**Product**
A small tethered underwater vehicle (inspection ROV) that carries its own energy and sends live video to the surface.

**Who needs it and why**
Harbour and dam inspectors check walls, hulls and screens from quays and small boats, often without mains power. They want to look at a structure without sending a diver.

**Volume**
- 30 a year

**Targets**
- Depth 100 m, IP68, in salt and fresh water
- 2 hours per dive at a mean draw of 250 W
- Moves ahead, astern, sideways, up and down, and turns on the spot
- Holds station in 1 knot of current from ahead or abeam, with 30 m of tether across the flow
- 1080p video; the view tilts at least 50° up and down
- At least 5,000 lumens of dimmable light
- Can be trimmed for an added sensor that weighs 0.8 kg in water
- Rises by itself if power fails

**Handling**
- At most 620 mm long, 450 wide and 420 high, without the tether and its loose fittings
- At most 30 kg in air, for two people to lift
- Fingers at the lifting points must not reach a moving blade
- Stands on a deck without a cradle

**Must fit**
- The customer's tether: 7.5 mm, 150 m, one data pair, aramid strength braid, no power cores
- The customer's 14.8 V battery system, charged without taking the vehicle apart

**Loads and environment**
- Tether pull of 1 kN astern, upward or sideways
- −5 to 40 °C, with knocks against quays and decks

## Design

**What the water asks**

At 100 m the pressure is 1025 × 9.81 × 100 = 1.0 MPa. One knot is 0.51 m/s. On a box of about 0.40 × 0.38 m from ahead, a little inside the limits, a drag coefficient of 1.1 gives 23 N. From abeam, at 0.54 × 0.38 m, it is about 31 N. Thirty metres of 7.5 mm tether across the flow add 37 N at a coefficient of 1.2, half of it at the vehicle. So I need about 41 N ahead and 49 N sideways, held steadily.

The tether's 1 kN is twenty times that. It sets the strength of the stern, and nothing else should feel it.

**Six thrusters instead of four**

Two thrusters ahead, one sideways and one vertical would cover every motion. But the single sideways unit would run at 49 N just to stand still. I set four level thrusters at 45° in the corners, so all four share every horizontal push, and add two vertical ones.

At 49 N each, the four give 4 × 49 × 0.71 = 139 N, if they push as hard in reverse: ahead or sideways, two of them always run backward. They would draw 96 A. The control software must hold the battery current to 70 A, of which lamps and electronics take up to 6.5 A. Thrust goes with current to the power of two thirds, which leaves about 105 N. The front pair and the rear pair have opposite hands, as do the two vertical ones, so reaction torques cancel in straight motion.

**Two housings, one above the other**

One long tube would need only two ends. The upper housing, from dome to tether plug, is already 431 mm long; a 205 mm battery in line makes 636, over the limit. I use two tubes, 114 mm across and 300 long. Electronics and camera go on top, the battery below. That also puts the heaviest unit low, which keeps the vehicle upright.

The tubes are turned from 6061 aluminium. Over the middle 170 mm the wall is 3 mm, to leave weight for ballast. Hoop stress there is 1.0 × 57 / 3 = 19 MPa. Even an endless tube of that wall buckles only at 2E/(1−ν²) × (3/111)³, about 3 MPa. The 10 mm end caps see some 34 MPa as plain discs, and perhaps three times that at the edge of a port, against a yield of about 240 MPa. Each cap has two 3 mm O-rings squeezed by a fifth.

**A frame that weighs nothing in water**

Aluminium plates would sink by 1.7 kg per litre, and foam would have to carry them. HDPE just floats and doesn't corrode. Two 12 mm side plates take three 10 mm level plates in 3 mm grooves, with M5 screws into cross dowels. A router cuts all five from sheet, which suits 30 sets a year. The side plates' lower edges are the skids, and slots near the top are the lifting points.

Foam floats lie on the deck beside the upper housing, under printed PA12 fairings. The rear floats rise almost to the top plate, because their lift helps to hold the bow down under way. Eight stainless bars hang under the bottom plate. A pair weighs 0.49 kg in water, so removing two pairs makes way for the sensor, and a pair also comes off for fresh water.

**Thrusters without a shaft seal**

A dry motor needs a rotating seal at 1.0 MPa. I let the water in instead: an epoxy-coated outer-rotor motor drives the propeller directly, on a 5 mm shaft of 316 in two plastic bushes.

The open ring between the 78 mm throat and the 40 mm hub must pass a 3.7 m/s jet for 49 N, which ideally takes ½ × 49 × 3.7 = 90 W. The motor's lasting 0.35 N·m at 3,500 rpm gives 128 W. That leaves 30 % for blade losses, so the thrust has to be measured. The rotor's hub presses on a bush flange with about 49 / 75 = 0.65 MPa.

Nozzle, motor base, nose cone, inlet grille and propeller are sintered in PA12, 180 of each a year counting both hands of propeller. That needs no moulds and allows hollow cones and twisted blades. In return, hollows must drain, and the bush seats are reamed in one pass.

The power switch sits between the rear two level thrusters, where a motor can start beside the hand that turns it. Grilles over the vertical inlets alone would leave ten of the twelve ends open, so every thruster has one at both ends. The inlet's grille is held by the four screws that join nozzle and motor base. The outlet's is two rings between the nozzle's five struts, printed in one piece with it. Grilles cost thrust, which must be measured with them fitted.

**Keeping the view steady and lit**

The camera tilts about the dome's centre, so lens and dome keep the same distance. A micro servo turns it through ±60° inside the dry housing. Camera and cradle weigh under 30 g at about 25 mm, or 0.007 N·m, against the servo's lasting 0.06. Four 1,500 lumen lamps sit at the frame's front corners, in turned aluminium bodies held by acetal clamps.

**Getting the tether's pull past the plastic**

An eye on the deck fails. With 1 kN upward in the middle of a 376 mm span, a 100 mm strip of 10 mm HDPE sees 56 MPa, and it yields near 25. A welded beam of 316, 25 mm square with a 2.5 mm wall, therefore spans the side plates. Taken as freely supported, it bends at 90 N·m / 1,400 mm³ = 64 MPa. Its eye lies level with the horizontal thrusters, so a tether that is taut astern doesn't pitch the vehicle. The aramid braid is cast into a socket on a shackle, and a slack tail leads to the plug.

**Power, heat and cables**

The pack holds 14.8 × 36 = 533 Wh, or 2.1 hours at 250 W. It charges through its own socket, with the relief valve open.

Six motor controllers lie under an aluminium tray. A 10 mm plate leads their heat into the rear cap and the water. I estimate a rise of 40 K at 70 A, still to be tested.

Battery leads pass unbroken through glands in the upper cap. Outside, cables snap into cleats under the deck and the top plate, and P-clips keep the leads near the level thrusters away from the blades.

**Building and opening it**

Thrusters, floats and the upper housing are built onto the deck, and the battery, ballast and lower lamps onto the bottom plate. The three level plates go into one side plate, the tether beam is bolted on, and the second side closes the frame. For service, a key reaches the upper clamps through four 12 mm holes in the top plate. The battery's rear cap is drawn by two jacking screws.

**Verdicts**

- **Size:** met. 558 mm long to the tether lug, 408 wide over screw heads, 380 high, against 620, 450 and 420. It stands on the side plates' lower edges, with the ballast 8 mm off the deck.
- **Mass:** met on paper. The budget is 20 kg, but the pieces with cables add up to nearer 23 kg, against 30 allowed; to be weighed.
- **Depth and IP68:** to be tested. Tubes and caps hold by calculation; dome, lamps and bought fittings must show it in a pressure test.
- **Duration:** missed with an aged pack or in near-freezing water, since under 7 % is in hand. Only a new pack in mild water lasts, with 2.1 hours at 250 W. Holding a full knot takes about 310 W from ahead and 380 W from abeam, which gives 1.7 and 1.4 hours, before the grilles take their share. Before release the pack must grow until it still gives 2 × 250 = 500 Wh when aged and near freezing. Foam or a larger lower tube must float its added weight, since only about 2 N of lift is spare and the sensor and fresh water claim three of the four pairs of ballast. The model still has the 533 Wh pack.
- **Motion and station keeping:** met by calculation, 105 N against 49 N, before the grilles take their share; thrust to be tested, above all in reverse.
- **View and light:** met with the vehicle level, ±60° against 50° at 1080p, and 6,000 lumens at the modules, about 5,500 after the windows against 5,000.
- **Added sensor:** met, 0.98 kg against 0.8.
- **Rising without power:** to be tested. I estimate only 2 N of spare lift in sea water. The tether's weight in water and the foam's loss of volume at 100 m must still be set against it; if they take more, ballast must come off or foam be added.
- **Fingers:** met on paper. The grilles at both ends of all six thrusters leave gaps of 5.8 mm at most. A test finger must still show that the blades can't be reached from the slots or through the side windows.
- **Tether and charging:** met. The tether and the 14.8 V system fit, and the pack charges in place.
- **Tether load:** to be pull tested. The beam has margin, but I estimate 190 MPa at a notch of the lug, close to the steel's yield. The lug must get thicker or its notch rounder first, and the side plates' bending in a sideways pull is still to be worked out.
- **Temperature and knocks:** to be tested. In 40 °C water at full current, the tray could reach 80 °C. If the computer or the controllers aren't rated for that, the current limit must drop in warm water.

One more fault stays open. The level thrusters push below the centre of drag, so the bow rises by an estimated 12° at 45 N and 26° at 105 N, and no thruster corrects it. Holding a knot from ahead, only 23 N of the 41 N acts on the hull and the rest on the tether's eye, so the bow rises about 6° and leaves 54° of view downward. At full thrust only 34° is left. The level thrusters must move up toward the centre of drag, and the tether's eye with them, or the buyer must agree to the pitch.

design.py (build123d, millimetres) builds the pieces and their assembly, and ends with product, the parts list, where each made piece names the folder of its shop programs. Its other words: bodies: what moves as one, the first standing still; joins: how the copies of a body hold; joints: a tree, each at 0 in the pose drawn; holds_by: the pair that keeps a setting, or hand, or load; cables: drawn only; order: each copy with the way it comes from, and how far; show: about six seconds of the product at work; slack: loose by nature, but captive; carries: the load of its use; yearly: how many are made in a year; spec: the ratings, loads, sizes and flows of such a product; drives: what moves each axis; balances: it walks, flies, swims or balances; tolerances: datums, sizes and fits that matter, by piece. Part 1 of 4:

FILE: design.py
"""Inspection class ROV: plate frame, four vectored and two vertical thrusters, tilting camera, four lamps.

x runs across, the bow is at -y, and the skids stand on z = 0.
"""
import math

from build123d import *


# ---- Frame
LENGTH, WIDTH, HEIGHT = 536, 400, 380
SIDE_T, PLATE_T, EDGE_R = 12, 10, 2
INNER = WIDTH / 2 - SIDE_T
GROOVE_DEPTH, GROOVE_W, GROOVE_RUNOUT, GROOVE_LEAD = 3, 10.5, 6, 0.5  # the grooves take sheet that is 0.4 over its thickness
PLATE_HALF = INNER + GROOVE_DEPTH
BOTTOM_Z, DECK_Z, TOP_Z = 24, 238, 366  # undersides
BOTTOM_HALF, DECK_HALF, TOP_HALF = 198, 252, 150
BOTTOM_TOP, DECK_TOP = BOTTOM_Z + PLATE_T, DECK_Z + PLATE_T
# Half outlines: (y, z, corner radius)
SIDE_OUTLINE = [(200, 0, 16), (LENGTH / 2, 118, 220), (LENGTH / 2, 272, 300), (226, HEIGHT, 20)]
SIDE_WINDOW = [(184, 58, 22), (212, 125, 150), (210, 232, 22)]
HAND_SLOT, HAND_SLOT_Z = (150, 26), 323
# Underside, half length and screw stations of each level plate
LEVELS = {"bottom": (BOTTOM_Z, BOTTOM_HALF, (-135, -65, 65, 135)), "deck": (DECK_Z, DECK_HALF, (-225, -75, 75, 225)), "top": (TOP_Z, TOP_HALF, (-110, 110))}
DOWEL_X, DOWEL_HOLE, EDGE_HOLE_DEPTH = PLATE_HALF - 16, 9.9, 26  # the 10 mm cross dowels are a push fit, and a driver still turns them
NOTCH_Y, NOTCH_BACK, NOTCH_MOUTH = -190, 72, 92  # the deck is set back under the dome
# Windows: (x, y, width, length, corner radius)
DECK_WINDOWS = [(0, -15, 90, 230, 12), (0, 191, 90, 62, 16)]
BOTTOM_WINDOWS = [(0, 135, 130, 70, 16)]
TOP_WINDOWS = [(0, 6, 100, 252, 20)]
ACCESS_D = 12  # a key reaches the upper housing's clamp screws through the top plate
DRAIN, DRAIN_D = (115, 120), 10  # lets water into each fairing
CLEAR = {2: 2.4, 2.5: 2.9, 3: 3.4, 4: 4.5, 5: 5.5}  # clearance holes by thread
PITCH = {2: 0.4, 2.5: 0.45, 3: 0.5, 4: 0.7, 5: 0.8, 6: 1, 10: 1.5, 16: 1.5, 20: 1.5}
INSERT_L = {3: 5, 4: 8, 5: 10}
INSERT_HOLE = {3: (4, 6.5), 4: (5, 10), 5: (6, 12)}  # diameter, depth
WAVE_T = 0.5  # wave washers take up the creep of the plates
PENNY_D, PENNY_T = 15, 1  # large washers spread the load of the screws through deck and sides
CLIP_PILOT, PILOT, FINE_PILOT, SERVO_PILOT = 3, 2.3, 1.7, 1.5  # for tapping screws of 3.9, 2.9, 2.2 and 2 mm

# ---- Floats
FAIRING_H, FAIRING_WALL, FAIRING_R = 72, 2, 6
FAIRING_FROM = 54  # the floats reach up to the vertical thrusters
FAIRING_OUTLINE = [(INNER - 1, FAIRING_FROM, 8), (INNER - 1, DECK_HALF, 8), (NOTCH_MOUTH, DECK_HALF, 18), (75, -NOTCH_Y, 60), (75, FAIRING_FROM, 8)]
FAIRING_POSTS, POST_D, POST_COLLAR = [(150, 92), (125, 230)], 12, 20
FAIRING_VENTS, VENT_D = [(115, 85), (160, 225)], 5
FOAM_H, FOAM_GAP, FOAM_HOLE = 68, 0.6, 13
# The rear floats rise to the top plate, in the lee of the upper lamps; their lift and the ballast's weight hold the bow down under way
HUMP_H, HUMP_INSIDE, HUMP_END = 44, 94, 214
HUMP_OUTLINE = [(INNER - 1, FAIRING_FROM, 8), (INNER - 1, HUMP_END, 8), (HUMP_INSIDE, HUMP_END, 18), (HUMP_INSIDE, FAIRING_FROM, 8)]

# ---- Pressure housings
TUBE_D, TUBE_BORE, TUBE_L = 114, 104, 300
MAIN_Z, MAIN_Y, BATTERY_Z, BATTERY_Y = 306, -20, 127, -24  # middles of the tubes
SEAL_BORE, SEAL_BORE_L, MOUTH_BORE, MOUTH_L, SEAL_LEAD = 105, 27, 106.5, 8, 2
WAIST_BORE, WAIST_L, WAIST_RAMP = 108, 170, 6  # the wall is 3 thick between the seats of the rings, to save weight for ballast
SPIGOT_PLAY, MOUTH_PLAY, SPIGOT_L, SPIGOT_BORE = 0.08, 0.2, 24, 84
SEAL_AT, SEAL_GROOVE_D, SEAL_GROOVE_W = (13, 19), 100.2, 4  # for O-rings 100 x 3, squeezed by a fifth
CAP_T, CAP_R, NOSE_CAP_R = 10, 1.5, 6
PRY_D, PRY_GAP = 110.5, 1.5  # a step under each lip that is flush with the tube takes a lever, to draw the cap against its seals
JACK_LIP, JACK_AT = 122, 55.5  # the battery's rear cap is drawn by two M4 screws that bear on the tube's end
RETAIN_AT, RETAIN_ANGLES, M3_TAP, M3_DRILL = 4.5, (90, 210, 330), 7, 8
RETAIN_HEAD, RETAIN_SUNK = 6.72, 0.19  # ISO 10642 M3; the heads lie under the tube's skin and pass through the clamps
ANODE_AT, ANODE_SIZE, ANODE_STUD, ANODE_HOLE = 51, (10, 30), 6, (7.5, 9)  # in a blind M4 thread over the spigot's wall, outside the seals
FLANGE_T = 12
DOME_R, DOME_WALL, DOME_RIM_D, DOME_RIM_T = 47, 5, 100, 6
DOME_GROOVE, DOME_GROOVE_DEPTH = (44.2, 47), 1.5  # for an O-ring 89 x 2
RING_T, RING_BORE, RING_RECESS, RING_CIRCLE, RING_SCREWS, RING_CBORE = 10, 95, 100.4, 106, 6, 3
DOME_Y = MAIN_Y - TUBE_L / 2 - FLANGE_T
MAIN_REAR, BATTERY_REAR = MAIN_Y + TUBE_L / 2, BATTERY_Y + TUBE_L / 2
# M10 x 1.5 bulkhead ports, as (x, height over the axis)
PORT_RING, PORT_COUNT, PORT_SQUARE, BATTERY_PORT = 36, 11, 10.5, 24
RING_PORTS = {k: (PORT_RING * math.sin(2 * math.pi * k / PORT_COUNT), -PORT_RING * math.cos(2 * math.pi * k / PORT_COUNT)) for k in range(-5, 6)}
THRUSTER_PORTS = [RING_PORTS[k] for k in (2, -2, 1, -1, 3, -3)]
LAMP_PORTS = [(s * PORT_SQUARE, up) for up in (PORT_SQUARE, -PORT_SQUARE) for s in (1, -1)]
POWER_PORTS = [RING_PORTS[4], RING_PORTS[-4]]  # level with the power board's terminals
TETHER_PORT, VENT_PORT, DEPTH_PORT = RING_PORTS[0], RING_PORTS[5], RING_PORTS[-5]
MAIN_PORTS = [*THRUSTER_PORTS, *LAMP_PORTS, *POWER_PORTS, TETHER_PORT, VENT_PORT, DEPTH_PORT]
SWITCH_PORT, CHARGE_PORT, BATTERY_VENT_PORT = (BATTERY_PORT, -BATTERY_PORT), (-BATTERY_PORT, -BATTERY_PORT), (0, 0)
BATTERY_PORTS = [SWITCH_PORT, BATTERY_VENT_PORT, CHARGE_PORT]
# The two battery leads pass unbroken through penetrators in the connector cap, and plug into M16 x 1.5 bulkheads in the battery's cap
SUPPLY_PORTS, SUPPLY_THREAD, PENETRATOR_END = [(s * 19, 22) for s in (1, -1)], 16, 21
SUPPLY_D, SUPPLY_FLATS, SUPPLY_BARREL, SUPPLY_SOCKET, SUPPLY_MATING, SUPPLY_END = 25, 22, 20, 15, (10, 26), 55
PORT_THREAD, PLUG_END = 14, 34  # how far a connector reaches in and out from the cap's face
PORT_FLATS = 14  # every fitting and locking sleeve takes one slotted socket key, 20 across
PORT_STAND = 28  # the tether's plug and the vent, which are undone on every trip, stand clear of the other plugs for the fingers
CLAMP_T, CLAMP_HALF, CLAMP_BOLT, CLAMP_BAND, CLAMP_EAR, CLAMP_GAP = 16, 73, 65, 7, 30, 0.5
CLAMP_BORE, LINER_T = TUBE_D + 2.7, 1.5  # the clamps squeeze their rubber liners by a tenth
LINER_ARC, LINER_LIP, LINER_GRIP = 110, 3, 0.3  # the liners stop short of the horns, so a slackened tube slides on its weight alone
MAIN_CLAMPS, BATTERY_CLAMPS = (-100, 70), (-120, 70)
SADDLE_DROP = MAIN_Z - DECK_TOP
SADDLE_BELLY = (84, 70, 7)  # width at the feet, width below and depth; it dips into the deck's window
RISER_SEAT, RISER_GROOVE = 2, (2 * CLAMP_HALF + 12, CLAMP_T + 0.5, 5.5)  # each riser stands in a groove of the bottom plate
RISER_H = BATTERY_Z - SADDLE_DROP - BOTTOM_TOP + RISER_SEAT
# Five stainless disc springs on a large washer keep each riser screw tight; their travel takes up creep and cold
RISER_WASHER, DISC_D, DISC_BORE, DISC_T, DISC_FITTED, DISCS = (20, 1.2), 15, 5.2, 0.7, 0.8, 5

# ---- Battery
PACK_D, PACK_L, PACK_CUP, PACK_PAD, PACK_GAP = 90, 205, 15, 6, 4  # a foam ring, squeezed by a third, takes up the pack's length
PACK_SPACE = (TUBE_L - 2 * SPIGOT_L - PACK_L - PACK_GAP) / 2
PACK_REAR = BATTERY_REAR - SPIGOT_L - PACK_SPACE
RING_D = TUBE_BORE - 0.8  # printed rings that slide in a tube
LOOP_R, LOOP_RISE = 16, 3  # the pack's leads lie in a service loop, so that the cap comes off far enough to unplug them

# ---- Electronics
TRAY_T, TRAY_W, TRAY_FRONT, TRAY_REAR = 2, 94, -140.5, 78
TRAY_TOP, TRAY_UNDER = MAIN_Z + TRAY_T / 2, MAIN_Z - TRAY_T / 2
TRAY_SCREWS, LEDGE = [(s * 41, TRAY_FRONT + 6) for s in (1, -1)], (12, 12, 10)
# The heat plate carries the tray, and leads its heat into the connector cap and the water; its joints are bare and pasted
HEAT_T, HEAT_FRONT, HEAT_REAR, HEAT_EAR, HEAT_BOLT, HEAT_HOLE = 10, 4, MAIN_REAR - SPIGOT_L, 12, 46, (9.5, 11)
HEAT_OUTLINE = [(42, HEAT_FRONT, 3), (42, 83, 3), (38, 87, 4.5), (38, HEAT_REAR - HEAT_EAR, 4.5), (50, HEAT_REAR - HEAT_EAR, 0.5), (50, HEAT_REAR, 0)]
MOUNT_Y, MOUNT_T = TRAY_FRONT - 0.5, 4
CLINCH_L, CLINCH_HOLE, BOARD_T, BOARD_R, SPACER_L = 8, 4.2, 1.6, 3, 4
BOARD_LIFT = CLINCH_L - TRAY_T
COMPUTER_Y, COMPUTER_HOLES, MODEM_LIFT = -94, (49, 58), 11  # Raspberry Pi hole pattern and stacking height
HEADER_X, HEADER_SIZE, HEADER_H, USB_X, USB_FACE = -24.5, (5, 50), 8.5, -18, 54.5  # its 40-pin header and a USB jack
HEADER_PITCH, HEADER_ROWS, HEADER_PIN, HEADER_BODY = 2.54, 20, 0.64, 2.5
CRIMP_ROWS, CRIMP_H = 5, 14  # the crimp housing on pins 1 to 10
CRIMP_Y = COMPUTER_Y - (HEADER_ROWS - CRIMP_ROWS) * HEADER_PITCH / 2
# The heavy currents stay at the stern end of the tube; the compass is at the bow end of the control board
CONTROL_Y, CONTROL_SIZE, CONTROL_HOLES, CONTROL_NOSE = -64, (80, 100), (72, 76), 12
POWER_Y, POWER_SIZE, POWER_HOLES = 60, (90, 90), (76, 40)
ESC_SIZE, ESC_PITCH, ESC_Y = (11, 45, 22), 14, 40
ESC_X = [(k - 2.5) * ESC_PITCH for k in range(6)]
ESC_PAD, ESC_GAP = 2, 1.5  # a gap pad, squeezed by a quarter, holds the controllers and leads their heat into the tray
RACK_WALL, RACK_SCREWS, RACK_EAR, PLATE_SCREWS = 2, (4 * ESC_PITCH, 58), (7, 10, 10), (2 * ESC_PITCH, 62)
SUPPLY_HOLE_Y, SIGNAL_HOLE_Y, GROMMET_HOLE, GROMMET_BORE, GROMMET_D = -5, -19, 10, 7, 13
LEAD_HOLES = [*[(x, SUPPLY_HOLE_Y) for x in ESC_X], *[(k * ESC_PITCH, SIGNAL_HOLE_Y) for k in range(-2, 3)]]
# The outlets' two rows of terminals are staggered: the sleeve of each plus lug, 4.9 across, passes between two minus terminals, 6.5 apart
OUTLET_FIRST, OUTLET_PITCH, OUTLET_ROWS, OUTLET_H, OUTLET_WIRE = 5.1, 13.5, (-28.6, -39.4), 10.1, 3
RING_LUG_D, RING_LUG_T, RING_LUG_AXIS, RING_LUG_SLEEVE = 6, 0.8, 2, (4.9, 5.5, 16)  # DIN 46237, M3 for 2.5 mm2; the sleeve's diameter, start and end
PLUS_OUTLETS, MINUS_OUTLETS = [sorted((s * (OUTLET_FIRST + (k + row / 2) * OUTLET_PITCH), y) for s in (1, -1) for k in range(3)) for row, y in enumerate(OUTLET_ROWS)]
# Sockets, in each board's own coordinates
POWER_SOCKETS = {"plus": (PORT_SQUARE, 35), "minus": (-PORT_SQUARE, 35), "link": (27, 36), "sense": (-26, 36)}
CONTROL_SOCKETS = {"esc": [(x * 0.9, -33) for x in ESC_X], "lamp": [(x, 33) for x in (-27, -9, 9, 27)], "link": (-33, 0), "computer": (-18, -24),
                   "servo": (18, -24), "depth": (34, 8), "leak": [(34, -3), (34, -12)], "sense": (34, -23)}

# ---- Camera tilt, about the dome's centre
TILT = 60  # with the lens's half angle, the view reaches the dome's rim
SERVO_X, SERVO_EARS = 2, (-8.6, 19.2)  # where the ears bear, and their holes along y
HORN_FACE, HORN_HOLES = 15.5, 6.5
ARM_H, ARM_NOSE, EAR_PLATE_T, PIVOT_WALL = 19, 12.5, 6, (-20, -15.5)
CRADLE_AT, CRADLE_T, CRADLE_BOSS, CRADLE_H, CRADLE_GAP = 14.5, 3, 2, 34, 1.6
CRADLE_LEFT, CRADLE_RIGHT = PIVOT_WALL[0] - CRADLE_GAP, SERVO_X + HORN_FACE
CAMERA_AT, CAMERA_SIZE, CAMERA_HOLES = CRADLE_AT + CRADLE_T + CRADLE_BOSS, 32, 28

# ---- Thrusters: own z toward the nose, own y toward the pad
THRUSTER_X, THRUSTER_Y, THRUSTER_Z, THRUSTER_ANGLE = 146, 174, 166, 45
LIFT_X, LIFT_Z, WELL_D = 131, 285, 100  # vertical pair; their jets pass all three plates
DUCT_R, THROAT_R, DUCT_HALF = 48.5, 39, 22
HUB_R, NOSE_TIP, TAIL_FROM, TAIL_TIP, SHELL = 20, 58, -13, -37, 2
PAD_Y, PAD_Z, PAD_SIZE, PAD_HOLES = 52, -2, 30, 19  # four M3 inserts on a 19 mm square
ARM_ANGLES, FOOT_R, FOOT_W, FOOT_Z, ARM_SCREW_Z = (45, 135, 225, 315), (34.5, 43.5), 8, (12, 20.5), 16.2
BASE_REAR, BASE_WEB, BASE_FRONT, TUBE_END = 16, 24, 27, -2.3
STATOR_D, STATOR_BORE, STATOR_Z, WINDING, TEETH = 28, 11, (0.5, 14.5), 2.5, 9
ROTOR_D, ROTOR_BORE, ROTOR_Z, MAGNET_BORE, MAGNETS = 35, 33, (-7, 15), 29, 12
ROTOR_HUB_Z, SHAFT_D, SHAFT_SEAT, SHAFT_END, BUSH_D, END_PLAY = (-10, -3.5), 4.96, 5, 35, 7, 0.1
SHAFT_PRESS, COLLAR_D, COLLAR_L = 0.015, 10, 6
SHAFT_HEAD, SHAFT_GROOVE = (8, 1.5), (4.4, 3.4)  # reverse thrust bears on the head, and on the collar's screw in the groove
COLLAR_Z = BASE_FRONT + 1 + END_PLAY
PROP_R, PROP_PITCH, PROP_WALL, BLADES, PROP_SCREWS = 38, 74, 2, 3, 10
BLADE_ROWS = [(14, 17, 2.8), (22, 24, 2.4), (30, 29, 1.9), (39, 24, 1.5)]  # radius, chord, thickness
NOSE_SCREWS, NOSE_SEAT = 13.5, 2.5
# The motor cable leaves between two arms, through a socket in which 20 of its jacket are potted; the jacket ends 8 under the resin's face
CABLE_AT, CABLE_D, CABLE_BEND = 12.5, 6, 20
SOCKET_D, SOCKET_BORE, SOCKET_END, SOCKET_LIP = 12, 8.4, 46, 2
PYLON_H = DECK_Z - THRUSTER_Z - PAD_Y
PYLON_SIZE, PYLON_CBORE, PYLON_WASHER = (30, 36, 8), (7.5, 5.5), 0.5
POST_T, POST_H, POST_W, POST_FOOT, POST_FEET = 11, 54, 30, (32, 15.5), (6, 26)  # bracket of a vertical thruster
POST_X = LIFT_X - PAD_Y
# Grilles at both ends of every thruster keep fingers off the propellers: no gap is over 6
GUARD_Z, GUARD_RINGS, GUARD_BAR, GUARD_SPOKES = (25, 28), (25, 32.4, 39.8), 1.6, 8
GUARD_RIM, GUARD_BORE, GUARD_WALL, GUARD_TAB = 46, DUCT_R + 0.2, 2, 10
TAIL_RINGS, TAIL_BAR, TAIL_STRUTS = (24.3, 32.1), 2, 5  # the outlet's grille is one piece with the nozzle
POTTING_D, POTTING_BORE, NOSE_BOSS = 2 * HUB_R - 6, 13.5, (8.8, 9.5)  # the recess that takes the cable's joints and their resin

# ---- Lamps: own z along the beam, 0 at the bezel's face
LAMP_D, LAMP_L, LAMP_WAIST_D, LAMP_WAIST, LAMP_CLAMP_AT = 37, 56, 28, 36, 47
BEZEL_L, BEZEL_LIP, BEZEL_BORE, BEZEL_THREAD, BEZEL_RELIEF = 16, 2, 24, 33, (5, 7.5)  # M33 x 1
WINDOW_D, WINDOW_T, LAMP_SEAL_D, LAMP_SEAL_H = 30, 4, 24, 1.5
LED_BORE, LED_SEAT, FINS, FIN_ROOT, FIN_GAP = 21, 20, (22, 26.5, 31), 29, 2
LAMP_STAND, LAMP_CLAMP_T, LAMP_BOLT, LAMP_EAR, LAMP_BAND, LAMP_SLIT = 24, 15, 21, 12, 4, 3
HIGH_LAMP, LOW_LAMP = (INNER - LAMP_STAND, -220, 350), (153, -210, BOTTOM_TOP + LAMP_STAND)

# ---- Ballast, cable cleats and tether anchor
# The bars hang in pairs under the bottom plate, clear of the jets. These are for sea water: a pair comes off in fresh water, and up to two for a payload
BALLAST_SIZE, BALLAST_HOLES, BALLAST_X = (140, 16, 16), 50, 100
BALLAST_AT = [(s * BALLAST_X, y) for y in (-142, -98, -80, 90) for s in (1, -1)]
TRIM_AT = [(s * BALLAST_X, y) for y in (-62, 124, 160) for s in (1, -1)]  # spare stations, to trim the pitch
CLEAT_GAP, CLEAT_WALL, CLEAT_W, CLEAT_SCREWS = (15, 10), 3, 9, 28
CLEAT_MOUTH, CLEAT_LAND = 4.6, 1.4  # the 6 mm cables snap in between two parallel lands
CLEATS = {"deck": (66, (-70, 115)), "top": (73.5, (-70, 100))}  # x and stations, under these plates
# P-clips grip the leads that pass the level thrusters, so closely that no span has the length to reach a blade
CLIP_W, CLIP_T, CLIP_BEND, CLIP_HOLE, CLIP_SCREW, CLIP_END, CLIP_GAP, CLIP_WASHER = 10, 1.2, 1, 4.4, 11, 16, 0.2, 0.8
CLIP_RISE, CLIP_LEGS, SIDE_PILOT_DEPTH = CABLE_D / 2 + CLIP_T, 2 * CLIP_T + CLIP_GAP, 10.2
ALONG_SIDE, OVER_BOTTOM, UNDER_DECK = INNER - CLIP_RISE, BOTTOM_TOP + CLIP_RISE, DECK_Z - CLIP_RISE
DECK_LANES, TOP_LANES = [(x - 3.5, x + 3.5) for x, _ in CLEATS.values()]  # two cables lie in each cleat
# A welded beam leads the tether's pull into both side plates. Its eye lies in the plane of the thrusters, so a taut tether doesn't pitch the vehicle
BEAM_Y, BEAM_Z, BEAM_SIZE, BEAM_WALL, BEAM_R, BEAM_DRAINS, BEAM_DRAIN_D = 248, 219, 25, 2.5, 4, 170, 6
ANCHOR_T, FLANGE_PLATE_W, FLANGE_PLATE_FOOT = 8, 34, 8
LUG_T, LUG_RIM = 10, 6  # the shackle can't swing sideways, so it lengthens the lug's lever in a side pull
ANCHOR_BOLTS = [(BEAM_Y, 194), (BEAM_Y, 156)]
ANCHOR_Y, ANCHOR_Z, ANCHOR_HOLE, ANCHOR_R = 280, THRUSTER_Z, 6.5, 10
SHACKLE_WIRE, SHACKLE_JAW, SHACKLE_HALF, SHACKLE_REACH, SHACKLE_EYE = 6, 12, 12.5, 27, 12
TETHER_D, TETHER_DROOP, TETHER_SLEEVE = 7.5, 30, 16
BAIL_WIRE, BAIL_GAP, BAIL_L, GRIP_COLLAR = 6, 13, 50, (27, 6)
GRIP_L, GRIP_CONE = 58, (12.5, 8.5, 40)  # the tether's aramid braid is splayed in the cone and cast in resin

UP, DOWN = (Align.CENTER, Align.CENTER, Align.MIN), (Align.CENTER, Align.CENTER, Align.MAX)
SIDES = (1, -1)
CORNERS = [(1, -1), (-1, -1), (1, 1), (-1, 1)]


# ---- Sketches and features that several pieces share

def outline(corners):
    """A face through (u, v, corner radius)."""
    with BuildSketch() as sketch:
        Polygon(*[c[:2] for c in corners], align=None)
        for u, v, radius in corners:
            if radius:
                fillet(sketch.vertices().sort_by_distance((u, v, 0))[0], radius)
    return sketch.sketch


def both_ends(half):
    return [*half, *[(-u, v, r) for u, v, r in reversed(half)]]


def section(points):
    """The half section of a round piece, from (diameter, z), ready to revolve about z."""
    return Plane.XZ * Face(Wire.make_polygon([(d / 2, z) for d, z in points]))


def grid(pitches, centre=(0, 0)):
    return [(centre[0] + a * pitches[0] / 2, centre[1] + b * pitches[1] / 2) for a, b in CORNERS]


def frame(origin, z_dir, x_dir=None):
    return Plane(origin, x_dir=x_dir, z_dir=z_dir).location


def point(place, *local):
    return (place * Pos(*local)).position


def radial(radius, z, angle):
    """A place on a cylinder, with its z pointing outward."""
    return Rot(0, 0, angle) * Pos(radius, 0, z) * Rot(0, 90, 0)


def blind_thread(d, thread, drilled):
    """A tapped blind hole down from z = 0, with the rest of its drilled core."""
    core = d - PITCH[d]
    with BuildPart() as hole:
        revolve(section([(0, 0), (d, 0), (d, -thread), (core, -thread), (core, -drilled), (0, -drilled - 0.3 * core)]), Axis.Z)
    return hole.part


# ---- Frame

def lamp_bolts(lamp, across):
    """Where the two screws of a lamp's clamp stand: (along the vehicle, across the clamp)."""
    return [(lamp[1] + LAMP_CLAMP_AT, across + s * LAMP_BOLT) for s in SIDES]


def cleat_screws(level):
    x, stations = CLEATS[level]
    return [(s * x + k * CLEAT_SCREWS / 2, y) for s in SIDES for y in stations for k in SIDES]


def dowel_holes(level):
    return [(s * DOWEL_X, y) for s in SIDES for y in LEVELS[level][2]]


def edge_holes(level):
    return [frame((s * PLATE_HALF, y, PLATE_T / 2), (s, 0, 0)) for s in SIDES for y in LEVELS[level][2]]


def saddle_bolts(stations):
    return [(s * CLAMP_BOLT, y) for y in stations for s in SIDES]


def thruster_place(a, b):
    """A horizontal thruster in the corner (a, b), its nose toward the keel."""
    turn = math.radians(THRUSTER_ANGLE)
    nose = Vector(-a * math.sin(turn), b * math.cos(turn), 0)
    return frame((a * THRUSTER_X, b * THRUSTER_Y, THRUSTER_Z), nose, Vector(0, 0, 1).cross(nose))


THRUSTERS = [*[thruster_place(a, b) for a, b in CORNERS], *[frame((s * LIFT_X, 0, LIFT_Z), (0, 0, 1), (0, s, 0)) for s in SIDES]]
PAD = [frame((x, PAD_Y, z), (0, 1, 0)) for x, z in grid((PAD_HOLES, PAD_HOLES), (0, PAD_Z))]
PYLON_BOLTS = [tuple((at * hole).position)[:2] for at in THRUSTERS[:4] for hole in PAD]
FAIRING_BOLTS = [(a * x, b * y) for a, b in CORNERS for x, y in FAIRING_POSTS]
POST_BOLTS = [(s * (POST_X - foot), 0) for s in SIDES for foot in POST_FEET]
DECK_BOLTS = [*FAIRING_BOLTS, *POST_BOLTS, *saddle_bolts(MAIN_CLAMPS)]
DRAINS = [(a * DRAIN[0], b * DRAIN[1]) for a, b in CORNERS]
WELLS = [(s * LIFT_X, 0) for s in SIDES]
BALLAST_BOLTS, TRIM_HOLES = [[(x + s * BALLAST_HOLES / 2, y) for x, y in stations for s in SIDES] for stations in (BALLAST_AT, TRIM_AT)]
BOTTOM_BOLTS = [*saddle_bolts(BATTERY_CLAMPS), *BALLAST_BOLTS, *TRIM_HOLES]
LOW_LAMP_BOLTS = [(x, y) for s in SIDES for y, x in lamp_bolts(LOW_LAMP, s * LOW_LAMP[0])]
SIDE_LAMP_BOLTS = [(s * y, z) for s in SIDES for y, z in lamp_bolts(HIGH_LAMP, HIGH_LAMP[2])]  # at both ends: one plate serves both sides
SIDE_BOLTS = [(y, z + PLATE_T / 2) for z, _, stations in LEVELS.values() for y in stations]
SIDE_POST_BOLTS = [(s * y, z) for s in SIDES for y, z in ANCHOR_BOLTS]  # for the tether beam aft, and for two clips forward


def motor_lead(k):
    """The corners of a horizontal thruster's cable: out of its socket, up to the deck and along it."""
    s, bend = SIDES[k % 2], point(THRUSTERS[k], 0, CABLE_AT, SOCKET_END + CABLE_BEND)
    return [bend, Vector(bend.X, bend.Y, UNDER_DECK), Vector(s * DECK_LANES[0], -150, UNDER_DECK) if k < 2 else Vector(THRUSTER_PORTS[k][0], 201, UNDER_DECK)]


def lamp_lead(s):
    """The corners of a lower lamp's lead: forward along the bottom plate, up the side's post, and aft under the deck."""
    post, lane = CLIP_SCREW - BEAM_Y, DECK_LANES[1]
    corners = [(ALONG_SIDE, -62, OVER_BOTTOM), (ALONG_SIDE, -190, OVER_BOTTOM), (ALONG_SIDE, post, 120), (ALONG_SIDE, post, UNDER_DECK),
               (145, post, UNDER_DECK), (lane, -125, UNDER_DECK), (lane, 145, UNDER_DECK), (lane, 193, UNDER_DECK)]
    return [Vector(s * x, y, z) for x, y, z in corners]


def clip(corners, run, distance, up, toward):
    """A clip so far along one of a lead's runs, on a face that looks up; its screw lies to the side toward."""
    way = (corners[run + 1] - corners[run]).normalized()
    side = way.cross(Vector(up))
    return frame(corners[run] + way * distance - Vector(up) * CLIP_RISE, up, side * math.copysign(1, side.dot(Vector(toward))))


DECK_CLIPS = [*[clip(motor_lead(k), 1, (52, 36)[k // 2], (0, 0, -1), (0, b, 0)) for k, (_, b) in enumerate(CORNERS)],
              *[clip(lamp_lead(s), run, distance, (0, 0, -1), (s, 0, 0)) for s in SIDES for run, distance in ((4, 18), (4, 108), (6, 15))]]
SIDE_CLIPS = [clip(lamp_lead(s), run, 40, (-s, 0, 0), (0, 0, 1)) for s in SIDES for run in (0, 1)]
POST_CLIPS = [frame((s * INNER, CLIP_SCREW - y, z), (-s, 0, 0), (0, -1, 0)) for s in SIDES for y, z in ANCHOR_BOLTS]
DECK_PILOTS = [tuple(point(at, CLIP_SCREW, 0, 0))[:2] for at in DECK_CLIPS]
SIDE_PILOTS = [(s * p.Y, p.Z) for s in SIDES for p in (point(at, CLIP_SCREW, 0, 0) for at in SIDE_CLIPS[:2])]


def side_sketch():
    with BuildSketch() as sketch:
        add(outline(both_ends(SIDE_OUTLINE)))
        add(outline(both_ends(SIDE_WINDOW)), mode=Mode.SUBTRACT)
        with Locations((0, HAND_SLOT_Z)):
            SlotOverall(*HAND_SLOT, mode=Mode.SUBTRACT)
    return sketch.sketch


def make_side_plate():
    """Lies on its outer face."""
    with BuildPart() as side:
        extrude(side_sketch(), SIDE_T)
        fillet(side.edges().group_by(Axis.Z)[0] + side.edges().group_by(Axis.Z)[-1], EDGE_R)
        with BuildSketch(Plane.XY.offset(SIDE_T)):
            for z, half, _ in LEVELS.values():
                with Locations((0, z + PLATE_T / 2)):
                    SlotOverall(2 * (half + GROOVE_RUNOUT), GROOVE_W)
        extrude(amount=-GROOVE_DEPTH, mode=Mode.SUBTRACT)
        chamfer(side.edges(Select.LAST).group_by(Axis.Z)[-1], GROOVE_LEAD)
        with Locations(*SIDE_BOLTS, *SIDE_POST_BOLTS):
            Hole(CLEAR[5] / 2)
        with Locations(*[(y, z, SIDE_T) for y, z in SIDE_LAMP_BOLTS]):
            Hole(INSERT_HOLE[4][0] / 2, INSERT_HOLE[4][1])
        with Locations(*[(y, z, SIDE_T) for y, z in SIDE_PILOTS]):
            Hole(CLIP_PILOT / 2, SIDE_PILOT_DEPTH)
    return side.part


def plate_sketch(level):
    half = LEVELS[level][1]
    notch = [(NOTCH_BACK, NOTCH_Y, 14), (NOTCH_MOUTH, -half, 18)] if level == "deck" else []
    with BuildSketch() as sketch:
        add(outline(both_ends([*notch, (PLATE_HALF, -half, 0), (PLATE_HALF, half, 0)])))
        for x, y, width, length, radius in {"bottom": BOTTOM_WINDOWS, "deck": DECK_WINDOWS, "top": TOP_WINDOWS}[level]:
            with Locations((x, y)):
                RectangleRounded(width, length, radius, mode=Mode.SUBTRACT)
        with Locations(*WELLS):
            Circle(WELL_D / 2, mode=Mode.SUBTRACT)
    return sketch.sketch


def level_plate(level):
    """What the three level plates share: outline, windows, cross dowel joints and the pilots of the cleats."""
    with BuildPart() as plate:
        extrude(plate_sketch(level), PLATE_T)
        with Locations(*dowel_holes(level)):
            Hole(DOWEL_HOLE / 2)
        with Locations(*edge_holes(level)):
            Hole(CLEAR[5] / 2, EDGE_HOLE_DEPTH)
        if level in CLEATS:
            with Locations(*cleat_screws(level)):
                Hole(PILOT / 2)
    return plate.part


def make_deck():
    with BuildPart() as deck:
        add(level_plate("deck"))
        with Locations(*DECK_BOLTS):
            Hole(CLEAR[5] / 2)
        with Locations(*DECK_PILOTS):
            Hole(CLIP_PILOT / 2)
        with Locations(*[(x, y, PLATE_T) for x, y in PYLON_BOLTS]):
            CounterBoreHole(CLEAR[3] / 2, PYLON_CBORE[0] / 2, PYLON_CBORE[1])
        with Locations(*DRAINS):
            Hole(DRAIN_D / 2)
    return deck.part


def make_bottom_plate():
    with BuildPart() as plate:
        add(level_plate("bottom"))
        with Locations(*BOTTOM_BOLTS):
            Hole(CLEAR[5] / 2)
        with Locations(*LOW_LAMP_BOLTS):
            Hole(INSERT_HOLE[4][0] / 2)
        with BuildSketch(Plane.XY.offset(PLATE_T)):
            with Locations(*[(0, y) for y in BATTERY_CLAMPS]):
                RectangleRounded(*RISER_GROOVE)
        extrude(amount=-RISER_SEAT, mode=Mode.SUBTRACT)
    return plate.part


def make_top_plate():
    with BuildPart() as plate:
        add(level_plate("top"))
        with Locations(*saddle_bolts(MAIN_CLAMPS)):
            Hole(ACCESS_D / 2)
    return plate.part


def make_ballast_bar():
    with BuildPart() as bar:
        Box(*BALLAST_SIZE, align=UP)
        with GridLocations(BALLAST_HOLES, 0, 2, 1):
            Hole(5 / 2)
    return bar.part


def make_cable_cleat():
    width, height = CLEAT_GAP
    with BuildPart() as cleat:
        with BuildSketch():
            SlotCenterToCenter(CLEAT_SCREWS, CLEAT_W)
        extrude(amount=CLEAT_WALL)
        with BuildSketch(Plane.XZ):
            add(outline(both_ends([(width / 2 + CLEAT_WALL, 0, 0), (width / 2 + CLEAT_WALL, height + CLEAT_WALL, 6)])))
        extrude(amount=CLEAT_W / 2, both=True)
        with BuildSketch(Plane.XZ):
            add(outline(both_ends([(width / 2, CLEAT_WALL, 0), (width / 2, height, 3), (CLEAT_MOUTH / 2, height, 0),
                                   (CLEAT_MOUTH / 2, height + CLEAT_LAND, 0), (CLEAT_MOUTH / 2 + 1.5, height + CLEAT_WALL + 1, 0)])))
        extrude(amount=CLEAT_W, both=True, mode=Mode.SUBTRACT)
        with GridLocations(CLEAT_SCREWS, 0, 2, 1):
            Hole(CLEAR[3] / 2)
    return cleat.part


BEAM_HALF = INNER - ANCHOR_T
ANCHOR_EYE, *FLANGE_HOLES = [(y - BEAM_Y, z - BEAM_Z) for y, z in ((ANCHOR_Y, ANCHOR_Z), *ANCHOR_BOLTS)]


def make_tether_beam():
    """A square tube along x, which floods and drains through the holes near its ends."""
    with BuildPart() as beam:
        with BuildSketch(Plane.YZ):
            RectangleRounded(BEAM_SIZE, BEAM_SIZE, BEAM_R)
            offset(amount=-BEAM_WALL, mode=Mode.SUBTRACT)
        extrude(amount=BEAM_HALF, both=True)
        with GridLocations(2 * BEAM_DRAINS, 0, 2, 1):
            Hole(BEAM_DRAIN_D / 2)
    return beam.part


def beam_flange_sketch():
    """The tube's axis is the origin."""
    half, foot = FLANGE_PLATE_W / 2, ANCHOR_BOLTS[-1][1] - BEAM_Z - FLANGE_PLATE_FOOT
    return outline(both_ends([(FLANGE_PLATE_FOOT, foot, 6), (half, -BEAM_SIZE, 20), (half, half, 4)]))


def make_beam_flange():
    with BuildPart() as flange:
        extrude(beam_flange_sketch(), ANCHOR_T)
        with Locations(*FLANGE_HOLES):
            Hole(CLEAR[5] / 2)
    return flange.part


def tether_lug_sketch():
    """The tube passes through it at the origin, and is welded to it all round on both sides."""
    half, (aft, down), r = BEAM_SIZE / 2 + LUG_RIM, ANCHOR_EYE, ANCHOR_R
    with BuildSketch() as sketch:
        add(outline([(-half, half, 6), (-half, -half, 10), (aft - r / 2, down - r, r), (aft + r, down - r, r - 1), (aft + r, down + r / 2, r), (half, -half - 6, 15), (half, half, 6)]))
        RectangleRounded(BEAM_SIZE + 0.4, BEAM_SIZE + 0.4, BEAM_R, mode=Mode.SUBTRACT)
    return sketch.sketch


def make_tether_lug():
    with BuildPart() as lug:
        extrude(tether_lug_sketch(), LUG_T)
        with Locations(ANCHOR_EYE):
            Hole(ANCHOR_HOLE / 2)
    return lug.part


# ---- Floats

def fairing_sketch(inset=0, corners=FAIRING_OUTLINE):
    with BuildSketch() as sketch:
        add(outline(corners))
        if inset:
            offset(amount=-inset)
    return sketch.sketch


def float_block(corners, height, inset):
    with BuildPart() as block:
        extrude(fairing_sketch(inset, corners), height - inset)
        fillet(block.edges().group_by(Axis.Z)[-1], FAIRING_R - inset)
    return block.part


def make_fairing(hump=0):
    """The hump, if it has one, stands over the first post."""
    tiers = [(FAIRING_OUTLINE, FAIRING_H), *([(HUMP_OUTLINE, FAIRING_H + hump)] if hump else [])]
    with BuildPart() as fairing:
        for inset, mode in ((0, Mode.ADD), (FAIRING_WALL, Mode.SUBTRACT)):
            for tier in tiers:
                add(float_block(*tier, inset), mode=mode)
        for post, rise in zip(FAIRING_POSTS, (hump, 0)):
            with Locations(post):
                Cylinder(POST_D / 2, FAIRING_H + rise - FAIRING_WALL, align=UP)
                Hole(INSERT_HOLE[5][0] / 2, INSERT_HOLE[5][1])
            with BuildSketch(Plane.XY.offset(FOAM_H + rise)):  # crossed ribs hold the foam down
                with Locations(post):
                    Rectangle(POST_COLLAR + 8, FAIRING_WALL)
                    Rectangle(FAIRING_WALL, POST_COLLAR + 8)
            extrude(amount=FAIRING_H - FAIRING_WALL - FOAM_H)
        with Locations(*FAIRING_VENTS):
            Hole(VENT_D / 2)
    return fairing.part


def make_fairing_mirrored(hump=0):
    with BuildPart() as fairing:
        add(make_fairing(hump))
        mirror(about=Plane.YZ, mode=Mode.REPLACE)
    return fairing.part


def make_rear_fairing():
    return make_fairing(HUMP_H)


def make_rear_fairing_mirrored():
    return make_fairing_mirrored(HUMP_H)


def make_float_core():
    with BuildPart() as core:
        extrude(fairing_sketch(FAIRING_WALL + FOAM_GAP), FOAM_H)
        with Locations(*FAIRING_POSTS):
            Hole(FOAM_HOLE / 2)
    return core.part


def make_upper_float_core():
    with BuildPart() as core:
        extrude(fairing_sketch(FAIRING_WALL + FOAM_GAP, HUMP_OUTLINE), HUMP_H)
        with Locations(FAIRING_POSTS[0]):
            Hole(FOAM_HOLE / 2)
    return core.part


# ---- Pressure housings

def tube_mouth():
    """The bore at a tube's end, as (diameter, depth): the seals pass the screw holes untouched, then climb a 20 degree lead-in."""
    return [(MOUTH_BORE + 1, 0), (MOUTH_BORE, 0.5), (MOUTH_BORE, MOUTH_L), (SEAL_BORE, MOUTH_L + SEAL_LEAD), (SEAL_BORE, SEAL_BORE_L), (TUBE_BORE, SEAL_BORE_L + 1)]


def make_housing_tube():
    end = TUBE_L / 2
    half = [(TUBE_D, end), *[(d, end - z) for d, z in tube_mouth()], (TUBE_BORE, WAIST_L / 2 + WAIST_RAMP), (WAIST_BORE, WAIST_L / 2)]
    with BuildPart() as tube:
        revolve(section([*half, *[(d, -z) for d, z in reversed(half)]]), Axis.Z)
        with Locations(*[radial(TUBE_D / 2, s * (end - RETAIN_AT), a) for s in SIDES for a in RETAIN_ANGLES]):
            CounterSinkHole(CLEAR[3] / 2, RETAIN_HEAD / 2 + RETAIN_SUNK, 6, 90)
    return tube.part


def spigot_profile(rim):
    """From the spigot's end, over the face that the tube stops on, to the lip, as (diameter, z). A lip that is flush with the tube has a step for levers."""
    seal, mouth = SEAL_BORE - SPIGOT_PLAY, MOUTH_BORE - MOUTH_PLAY
    lip = [(PRY_D, 0), (PRY_D, PRY_GAP), (rim, PRY_GAP)] if rim == TUBE_D else [(rim, 0)]
    return [(seal - 1.6, -SPIGOT_L), (seal, 0.8 - SPIGOT_L), (seal, 0.2 - MOUTH_L), (mouth, 0.9 - MOUTH_L), (mouth, 0), *lip]


RETAIN_HOLES = [radial((MOUTH_BORE - MOUTH_PLAY) / 2, -RETAIN_AT, a) for a in RETAIN_ANGLES]
HEAT_HOLES = [Pos(s * HEAT_BOLT, (TRAY_T + HEAT_T) / 2, -SPIGOT_L) * Rot(180, 0, 0) for s in SIDES]
JACK_HOLES = [Pos(s * JACK_AT, 0, CAP_T) for s in SIDES]
ANODE_SEAT = Pos(0, ANODE_AT, CAP_T)
RING_HOLES = [tuple(at.position)[:2] for at in PolarLocations(RING_CIRCLE / 2, RING_SCREWS)]


def cap_blank(lip, edge, bore, through=False, rim=TUBE_D):
    """A sealed spigot under a lip. The tube ends at z = 0."""
    floor = lip if through else 0
    with BuildPart() as cap:
        revolve(section([(bore + 1, -SPIGOT_L), *spigot_profile(rim), (rim, lip), *([] if through else [(0, lip), (0, 0)]), (bore, floor), (bore, 0.5 - SPIGOT_L)]), Axis.Z)
        fillet(cap.edges().group_by(Axis.Z)[-1].sort_by(SortBy.RADIUS)[-1], edge)
        for at in SEAL_AT:
            with BuildSketch(Plane.XY.offset(-at)):
                Circle(TUBE_D / 2)
                Circle(SEAL_GROOVE_D / 2, mode=Mode.SUBTRACT)
            extrude(amount=SEAL_GROOVE_W / 2, both=True, mode=Mode.SUBTRACT)
        with Locations(*RETAIN_HOLES):
            add(blind_thread(3, M3_TAP, M3_DRILL), mode=Mode.SUBTRACT)
    return cap.part


def on_rear_cap(ports):
    """Ports in the connector cap's own coordinates: its x runs against the vehicle's."""
    return [(-x, up) for x, up in ports]


def on_battery_cap(ports):
    """Ports in the own coordinates of the battery's rear cap, whose y points down."""
    return [(x, -up) for x, up in ports]


def make_battery_nose_cap():
    return cap_blank(CAP_T, NOSE_CAP_R, SPIGOT_BORE)


def make_battery_rear_cap():
    with BuildPart() as cap:
        add(cap_blank(CAP_T, CAP_R, SPIGOT_BORE, rim=JACK_LIP))
        with Locations(*on_battery_cap(BATTERY_PORTS)):
            Hole(10 / 2)
        with Locations(*on_battery_cap(SUPPLY_PORTS)):
            Hole(SUPPLY_THREAD / 2)
        with Locations(*JACK_HOLES):
            Hole(4 / 2)
        with Locations(ANODE_SEAT):
            add(blind_thread(4, *ANODE_HOLE), mode=Mode.SUBTRACT)
    return cap.part


def make_connector_cap():
    with BuildPart() as cap:
        add(cap_blank(CAP_T, CAP_R, SPIGOT_BORE))
        with Locations(*on_rear_cap(MAIN_PORTS)):
            Hole(10 / 2)
        with Locations(*HEAT_HOLES):
            add(blind_thread(4, *HEAT_HOLE), mode=Mode.SUBTRACT)
        with Locations(ANODE_SEAT):
            add(blind_thread(4, *ANODE_HOLE), mode=Mode.SUBTRACT)
    return cap.part


def make_dome_flange():
    with BuildPart() as flange:
        add(cap_blank(FLANGE_T, 0.5, SPIGOT_BORE, through=True))
        with BuildSketch(Plane.XY.offset(FLANGE_T)):
            Circle(DOME_GROOVE[1])
            Circle(DOME_GROOVE[0], mode=Mode.SUBTRACT)
        extrude(amount=-DOME_GROOVE_DEPTH, mode=Mode.SUBTRACT)
        with Locations(*[(x, y, FLANGE_T) for x, y in RING_HOLES]):
            add(blind_thread(3, M3_TAP, M3_DRILL), mode=Mode.SUBTRACT)
    return flange.part


def make_dome():
    with BuildPart() as dome:
        with BuildSketch(Plane.XZ):
            Circle(DOME_R)
            Rectangle(DOME_RIM_D / 2, DOME_RIM_T, align=Align.MIN)
            Circle(DOME_R - DOME_WALL, mode=Mode.SUBTRACT)
            Rectangle(DOME_RIM_D, DOME_RIM_D, align=Align.MIN, mode=Mode.INTERSECT)
        revolve(axis=Axis.Z)
    return dome.part


def make_dome_ring():
    with BuildPart() as ring:
        revolve(section([(RING_RECESS, 0), (TUBE_D, 0), (TUBE_D, RING_T), (RING_BORE + 2, RING_T), (RING_BORE, RING_T - 1), (RING_BORE, DOME_RIM_T), (RING_RECESS, DOME_RIM_T)]), Axis.Z)
        with Locations(*[(x, y, RING_T) for x, y in RING_HOLES]):
            CounterBoreHole(CLEAR[3] / 2, 3, RING_CBORE)
    return ring.part


def clamp_cap_sketch():
    band = TUBE_D / 2 + CLAMP_BAND
    with BuildSketch() as sketch:
        Circle(band)
        Rectangle(2 * CLAMP_HALF, 2 * CLAMP_EAR)
        split(bisect_by=Plane.XZ.offset(-CLAMP_GAP), keep=Keep.BOTTOM)
        ears = sketch.vertices().filter_by_position(Axis.Y, CLAMP_EAR - 1, CLAMP_EAR + 1).sort_by(Axis.X)
        fillet(ears[1:3], 4.5)
        fillet([ears[0], ears[3]], 2)
        Circle(CLAMP_BORE / 2, mode=Mode.SUBTRACT)
    return sketch.sketch


def make_clamp_cap():
    with BuildPart() as cap:
        extrude(clamp_cap_sketch(), CLAMP_T / 2, both=True)
        with Locations(*[frame((s * CLAMP_BOLT, CLAMP_EAR, 0), (0, 1, 0)) for s in SIDES]):
            Hole(CLEAR[5] / 2)
    return cap.part


def make_clamp_liner():
    """A channel whose lips grip the clamp's faces. It lies about +y."""
    bore, inner, outer = CLAMP_BORE, (CLAMP_T - LINER_GRIP) / 2, CLAMP_T / 2 + LINER_T
    half = [(bore, inner), (bore + 2 * LINER_LIP, inner), (bore + 2 * LINER_LIP, outer), (bore - LINER_T, outer), (bore - 2 * LINER_T, CLAMP_T / 2)]
    with BuildPart() as liner:
        revolve(Rot(0, 0, 90 - LINER_ARC / 2) * section([*half, *[(d, -z) for d, z in reversed(half)]]), Axis.Z, LINER_ARC)
    return liner.part


SADDLE_HOLES = [frame((s * CLAMP_BOLT, y, 0), (0, way, 0)) for y, way in ((-CLAMP_GAP, 1), (-SADDLE_DROP, -1)) for s in SIDES]
RISER_HOLES = [frame((s * CLAMP_BOLT, RISER_H, 0), (0, 1, 0)) for s in SIDES]


def saddle_sketch():
    """The tube's axis is the origin."""
    wide, narrow, dip = SADDLE_BELLY
    with BuildSketch() as sketch:
        add(outline(both_ends([(narrow / 2, -SADDLE_DROP - dip, 5), (wide / 2, -SADDLE_DROP, 5), (CLAMP_HALF, -SADDLE_DROP, 0), (CLAMP_HALF, -CLAMP_GAP, 0)])))
        Circle(CLAMP_BORE / 2, mode=Mode.SUBTRACT)
    return sketch.sketch


def make_saddle():
    with BuildPart() as saddle:
        extrude(saddle_sketch(), CLAMP_T / 2, both=True)
        with Locations(*SADDLE_HOLES):
            Hole(INSERT_HOLE[5][0] / 2, INSERT_HOLE[5][1])
    return saddle.part


def riser_sketch():
    wide, narrow, dip = SADDLE_BELLY
    return outline(both_ends([(narrow / 2 + 0.5, RISER_H - dip - 0.5, 5), (wide / 2 + 1, RISER_H, 5), (CLAMP_HALF, RISER_H, 0), (CLAMP_HALF, 0, 0)]))


def make_saddle_riser():
    with BuildPart() as riser:
        extrude(riser_sketch(), CLAMP_T / 2, both=True)
        with Locations(*RISER_HOLES):
            Hole(CLEAR[5] / 2)
    return riser.part


def make_battery_cup():
    """The pack's end lies at z = 0; the skirt reaches the cap's spigot."""
    with BuildPart() as cup:
        seat = PACK_D + 1
        revolve(section([(seat + 2, -PACK_CUP), (RING_D - 2, -PACK_CUP), (RING_D, 1 - PACK_CUP), (RING_D, PACK_SPACE), (RING_D - 6, PACK_SPACE),
                         (RING_D - 6, 3), (PACK_D - 26, 3), (PACK_D - 26, 0), (seat, 0), (seat, 1 - PACK_CUP)]), Axis.Z)
        with Locations(*[radial(RING_D / 2, PACK_SPACE / 2 + 1.5, 45 * k) for k in range(8)]):
            Hole(6, 5)
    return cup.part


# ---- Electronics

CONTROL_SCREWS = grid(CONTROL_HOLES, (0, -CONTROL_NOSE - 4))
COMPUTER_AT, POWER_AT = grid(COMPUTER_HOLES, (0, COMPUTER_Y)), grid(POWER_HOLES, (0, POWER_Y))
CONTROL_AT = [(x, CONTROL_Y + y) for x, y in CONTROL_SCREWS]
RACK_EARS = [(k * RACK_SCREWS[0] / 2, s * RACK_SCREWS[1] / 2) for s in SIDES for k in (-1, 0, 1)]  # each controller has a screw beside both its ends
RACK_AT, PLATE_AT = [(x, ESC_Y + y) for x, y in RACK_EARS], grid(PLATE_SCREWS, (0, ESC_Y))
HEAT_THREADS = [*RACK_AT, *PLATE_AT, *POWER_AT]
HEAT_EARS = [frame((s * HEAT_BOLT, HEAT_REAR - HEAT_EAR, HEAT_T / 2), (0, -1, 0)) for s in SIDES]

def tray_sketch():
    with BuildSketch() as sketch:
        with Locations((0, (TRAY_FRONT + TRAY_REAR) / 2)):
            RectangleRounded(TRAY_W, TRAY_REAR - TRAY_FRONT, 3)
        with Locations(*TRAY_SCREWS, *RACK_AT, *PLATE_AT):
            Circle(CLEAR[3] / 2, mode=Mode.SUBTRACT)
        with Locations(*COMPUTER_AT, *CONTROL_AT):
            Circle(CLINCH_HOLE / 2, mode=Mode.SUBTRACT)
        with Locations(*LEAD_HOLES):
            Circle(GROMMET_HOLE / 2, mode=Mode.SUBTRACT)
    return sketch.sketch


def make_tray():
    with BuildPart() as tray:
        extrude(tray_sketch(), TRAY_T)
    return tray.part


def ledges(y):
    """The two blocks that the tray's front end is screwed to."""
    with BuildPart() as blocks:
        with Locations(*[(x, y, -TRAY_T / 2) for x, _ in TRAY_SCREWS]):
            Box(LEDGE[0], LEDGE[1] + 2, LEDGE[2], align=DOWN)
            Hole(PILOT / 2)
    return blocks.part


def heat_plate_sketch():
    return outline(both_ends(HEAT_OUTLINE))


def make_heat_plate():
    with BuildPart() as plate:
        extrude(heat_plate_sketch(), HEAT_T)
        with Locations(*HEAT_THREADS):
            Hole(3 / 2)
        with Locations(*HEAT_EARS):
            Hole(CLEAR[4] / 2, HEAT_EAR)
    return plate.part


def make_controller_rack():
    """Open toward z = 0, where it bears on the tray."""
    width, length, height = *ESC_SIZE[:2], ESC_SIZE[2] + ESC_GAP
    with BuildPart() as rack:
        Box(5 * ESC_PITCH + width + 2 * RACK_WALL, length + 2 * RACK_WALL + 0.4, height + RACK_WALL, align=DOWN)
        with Locations(*RACK_EARS):
            Box(*RACK_EAR, align=DOWN)
            Hole(CLEAR[3] / 2)
        Box(5 * ESC_PITCH + width + 0.6, length + 0.6, ESC_PAD + 0.5, align=DOWN, mode=Mode.SUBTRACT)
        with Locations(*[(x, 0) for x in ESC_X]):
            Box(width + 0.6, length + 0.6, height, align=DOWN, mode=Mode.SUBTRACT)
            Box(7, 2 * length, height - 3, align=DOWN, mode=Mode.SUBTRACT)  # ways for the leads
            Box(7, length - 12, 2 * height, align=DOWN, mode=Mode.SUBTRACT)  # and for air
    return rack.part


def bare_board(size, holes, middle=(0, 0)):
    with BuildPart() as board:
        with BuildSketch():
            with Locations(middle):
                RectangleRounded(*size, BOARD_R)
            with Locations(*holes):
                Circle(3.2 / 2, mode=Mode.SUBTRACT)
        extrude(amount=BOARD_T)
    return board.part


def make_power_board():
    return bare_board(POWER_SIZE, grid(POWER_HOLES))


def make_control_board():
    return bare_board(CONTROL_SIZE, CONTROL_SCREWS, (0, -CONTROL_NOSE))


def arm_sketch(back):
    """An arm along y with a round nose ahead of the tilt axis."""
    return outline([(-ARM_NOSE, -ARM_H / 2, 8.5), (back, -ARM_H / 2, 0), (back, ARM_H / 2, 0), (-ARM_NOSE, ARM_H / 2, 8.5)])


def make_camera_mount():
    """Carries the tray's front end, the servo and the pivot. Its origin is the dome's centre."""
    back = MOUNT_Y - DOME_Y
    with BuildPart() as mount:
        with BuildSketch(Plane.XZ.offset(-back)):
            Circle(RING_D / 2)
            with Locations((0, 25), (0, -25)):
                SlotOverall(60, 24, mode=Mode.SUBTRACT)
        extrude(amount=MOUNT_T)
        add(ledges(TRAY_SCREWS[0][1] - DOME_Y))
        with BuildSketch(Plane.YZ.offset(SERVO_X)):
            add(arm_sketch(back))
            with Locations((sum(SERVO_EARS) / 2, 0)):
                Rectangle(23.3, 12.7, mode=Mode.SUBTRACT)  # window for a micro servo
            with Locations(*[(y, 0) for y in SERVO_EARS]):
                Circle(SERVO_PILOT / 2, mode=Mode.SUBTRACT)
        extrude(amount=-EAR_PLATE_T)
        with BuildSketch(Plane.YZ.offset(PIVOT_WALL[0])):
            add(arm_sketch(back))
            Circle(4.8 / 2, mode=Mode.SUBTRACT)  # the bush is bonded in
        extrude(amount=PIVOT_WALL[1] - PIVOT_WALL[0])
        with Locations((PIVOT_WALL[0], back, 0)):  # web between the arms
            Box(SERVO_X - PIVOT_WALL[0], 18, 3, align=(Align.MIN, Align.MAX, Align.CENTER))
    return mount.part


def make_camera_cradle():
    left, right, front = CRADLE_LEFT - CRADLE_T, CRADLE_RIGHT + CRADLE_T, -CRADLE_AT - CRADLE_T
    cheek = [(front, -11, 0), (9, -9, 8), (9, 9, 8), (front, 11, 0)]
    with BuildPart() as cradle:
        with BuildSketch(Plane.XZ.offset(CRADLE_AT)):
            with Locations(((left + right) / 2, 0)):
                RectangleRounded(right - left, CRADLE_H, 3)
            with Locations((-6, 11)):
                SlotOverall(10, 6, mode=Mode.SUBTRACT)  # way for the camera's lead
        extrude(amount=CRADLE_T)
        with BuildSketch(Plane.XZ.offset(-front)):
            with Locations(*grid((CAMERA_HOLES, CAMERA_HOLES))):
                Circle(2.5)
        extrude(amount=CRADLE_BOSS)
        with Locations(*[frame((x, -CAMERA_AT, z), (0, -1, 0)) for x, z in grid((CAMERA_HOLES, CAMERA_HOLES))]):
            Hole(FINE_PILOT / 2, CRADLE_T + CRADLE_BOSS)
        with BuildSketch(Plane.YZ.offset(left)):
            add(outline(cheek))
            Circle(3.2 / 2, mode=Mode.SUBTRACT)  # the pivot pin is bonded in
        extrude(amount=CRADLE_T)
        with BuildSketch(Plane.YZ.offset(CRADLE_RIGHT)):
            add(outline(cheek))
            with Locations((0, HORN_HOLES), (0, -HORN_HOLES)):
                Circle(CLEAR[2] / 2, mode=Mode.SUBTRACT)
        extrude(amount=CRADLE_T)
    return cradle.part


# ---- Thrusters

def ogive(radius, start, tip):
    """The half section of a streamlined cone, in the plane x = 0."""
    with BuildSketch(Plane.YZ) as sketch:
        with BuildLine():
            Bezier((-radius, start), (-radius, start + 0.5 * (tip - start)), (-0.35 * radius, tip), (-1, tip))
            Polyline((-1, tip), (0, tip), (0, start), (-radius, start))
        make_face()
    return sketch.sketch


def cone_shell(start, tip):
    return ogive(HUB_R, start, tip) - ogive(HUB_R - SHELL, start, tip - math.copysign(SHELL + 0.5, tip - start))


def make_nozzle():
    with BuildPart() as nozzle:
        with BuildSketch(Plane.XZ):
            with BuildLine():
                throat = Line((THROAT_R, -10), (THROAT_R, 8))
                inlet = TangentArc(throat @ 1, (THROAT_R + 4.2, DUCT_HALF - 1.1), tangent=(0, 1))
                lip = ThreePointArc(inlet @ 1, (DUCT_R - 3, DUCT_HALF), (DUCT_R, DUCT_HALF - 3))
                taper = TangentArc(lip @ 1, (THROAT_R + 3, -DUCT_HALF), tangent=(0, -1))
                edge = ThreePointArc(taper @ 1, (THROAT_R + 2, -DUCT_HALF - 0.8), (THROAT_R + 1, -DUCT_HALF))
                Line(edge @ 1, throat @ 0)
            make_face()
        revolve(axis=Axis.Z)
        with BuildSketch(Plane.XZ.offset(-PAD_Y)):
            with Locations((0, PAD_Z)):
                RectangleRounded(PAD_SIZE, PAD_SIZE, 6)
        extrude(amount=PAD_Y - THROAT_R - 2)
        with Locations(*PAD):
            Hole(INSERT_HOLE[3][0] / 2, INSERT_HOLE[3][1])
        revolve(cone_shell(TAIL_FROM, TAIL_TIP), Axis.Z)
        with BuildSketch(Plane.XY.offset(TAIL_FROM - 1)):  # the outlet's grille, whose struts carry the tail cone
            for r in reversed(TAIL_RINGS):
                Circle(r + TAIL_BAR)
                Circle(r, mode=Mode.SUBTRACT)
            with PolarLocations((HUB_R + THROAT_R) / 2, TAIL_STRUTS, 90):
                Rectangle(THROAT_R - HUB_R + 3.6, 2.4)
        extrude(amount=-6)
        with Locations((0, 0, TAIL_TIP)):
            Hole(1.5, 6)  # drains the cone
        with BuildSketch(Plane.XY.offset(FOOT_Z[0])):  # recesses for the arms' feet
            with PolarLocations(FOOT_R[1] - 5, 4, ARM_ANGLES[0]):
                Rectangle(10, FOOT_W + 0.5)
        extrude(amount=DUCT_HALF, mode=Mode.SUBTRACT)
        with Locations(*[radial(DUCT_R + 1, ARM_SCREW_Z, a) for a in ARM_ANGLES]):
            Hole(CLEAR[3] / 2, 8)
    return nozzle.part
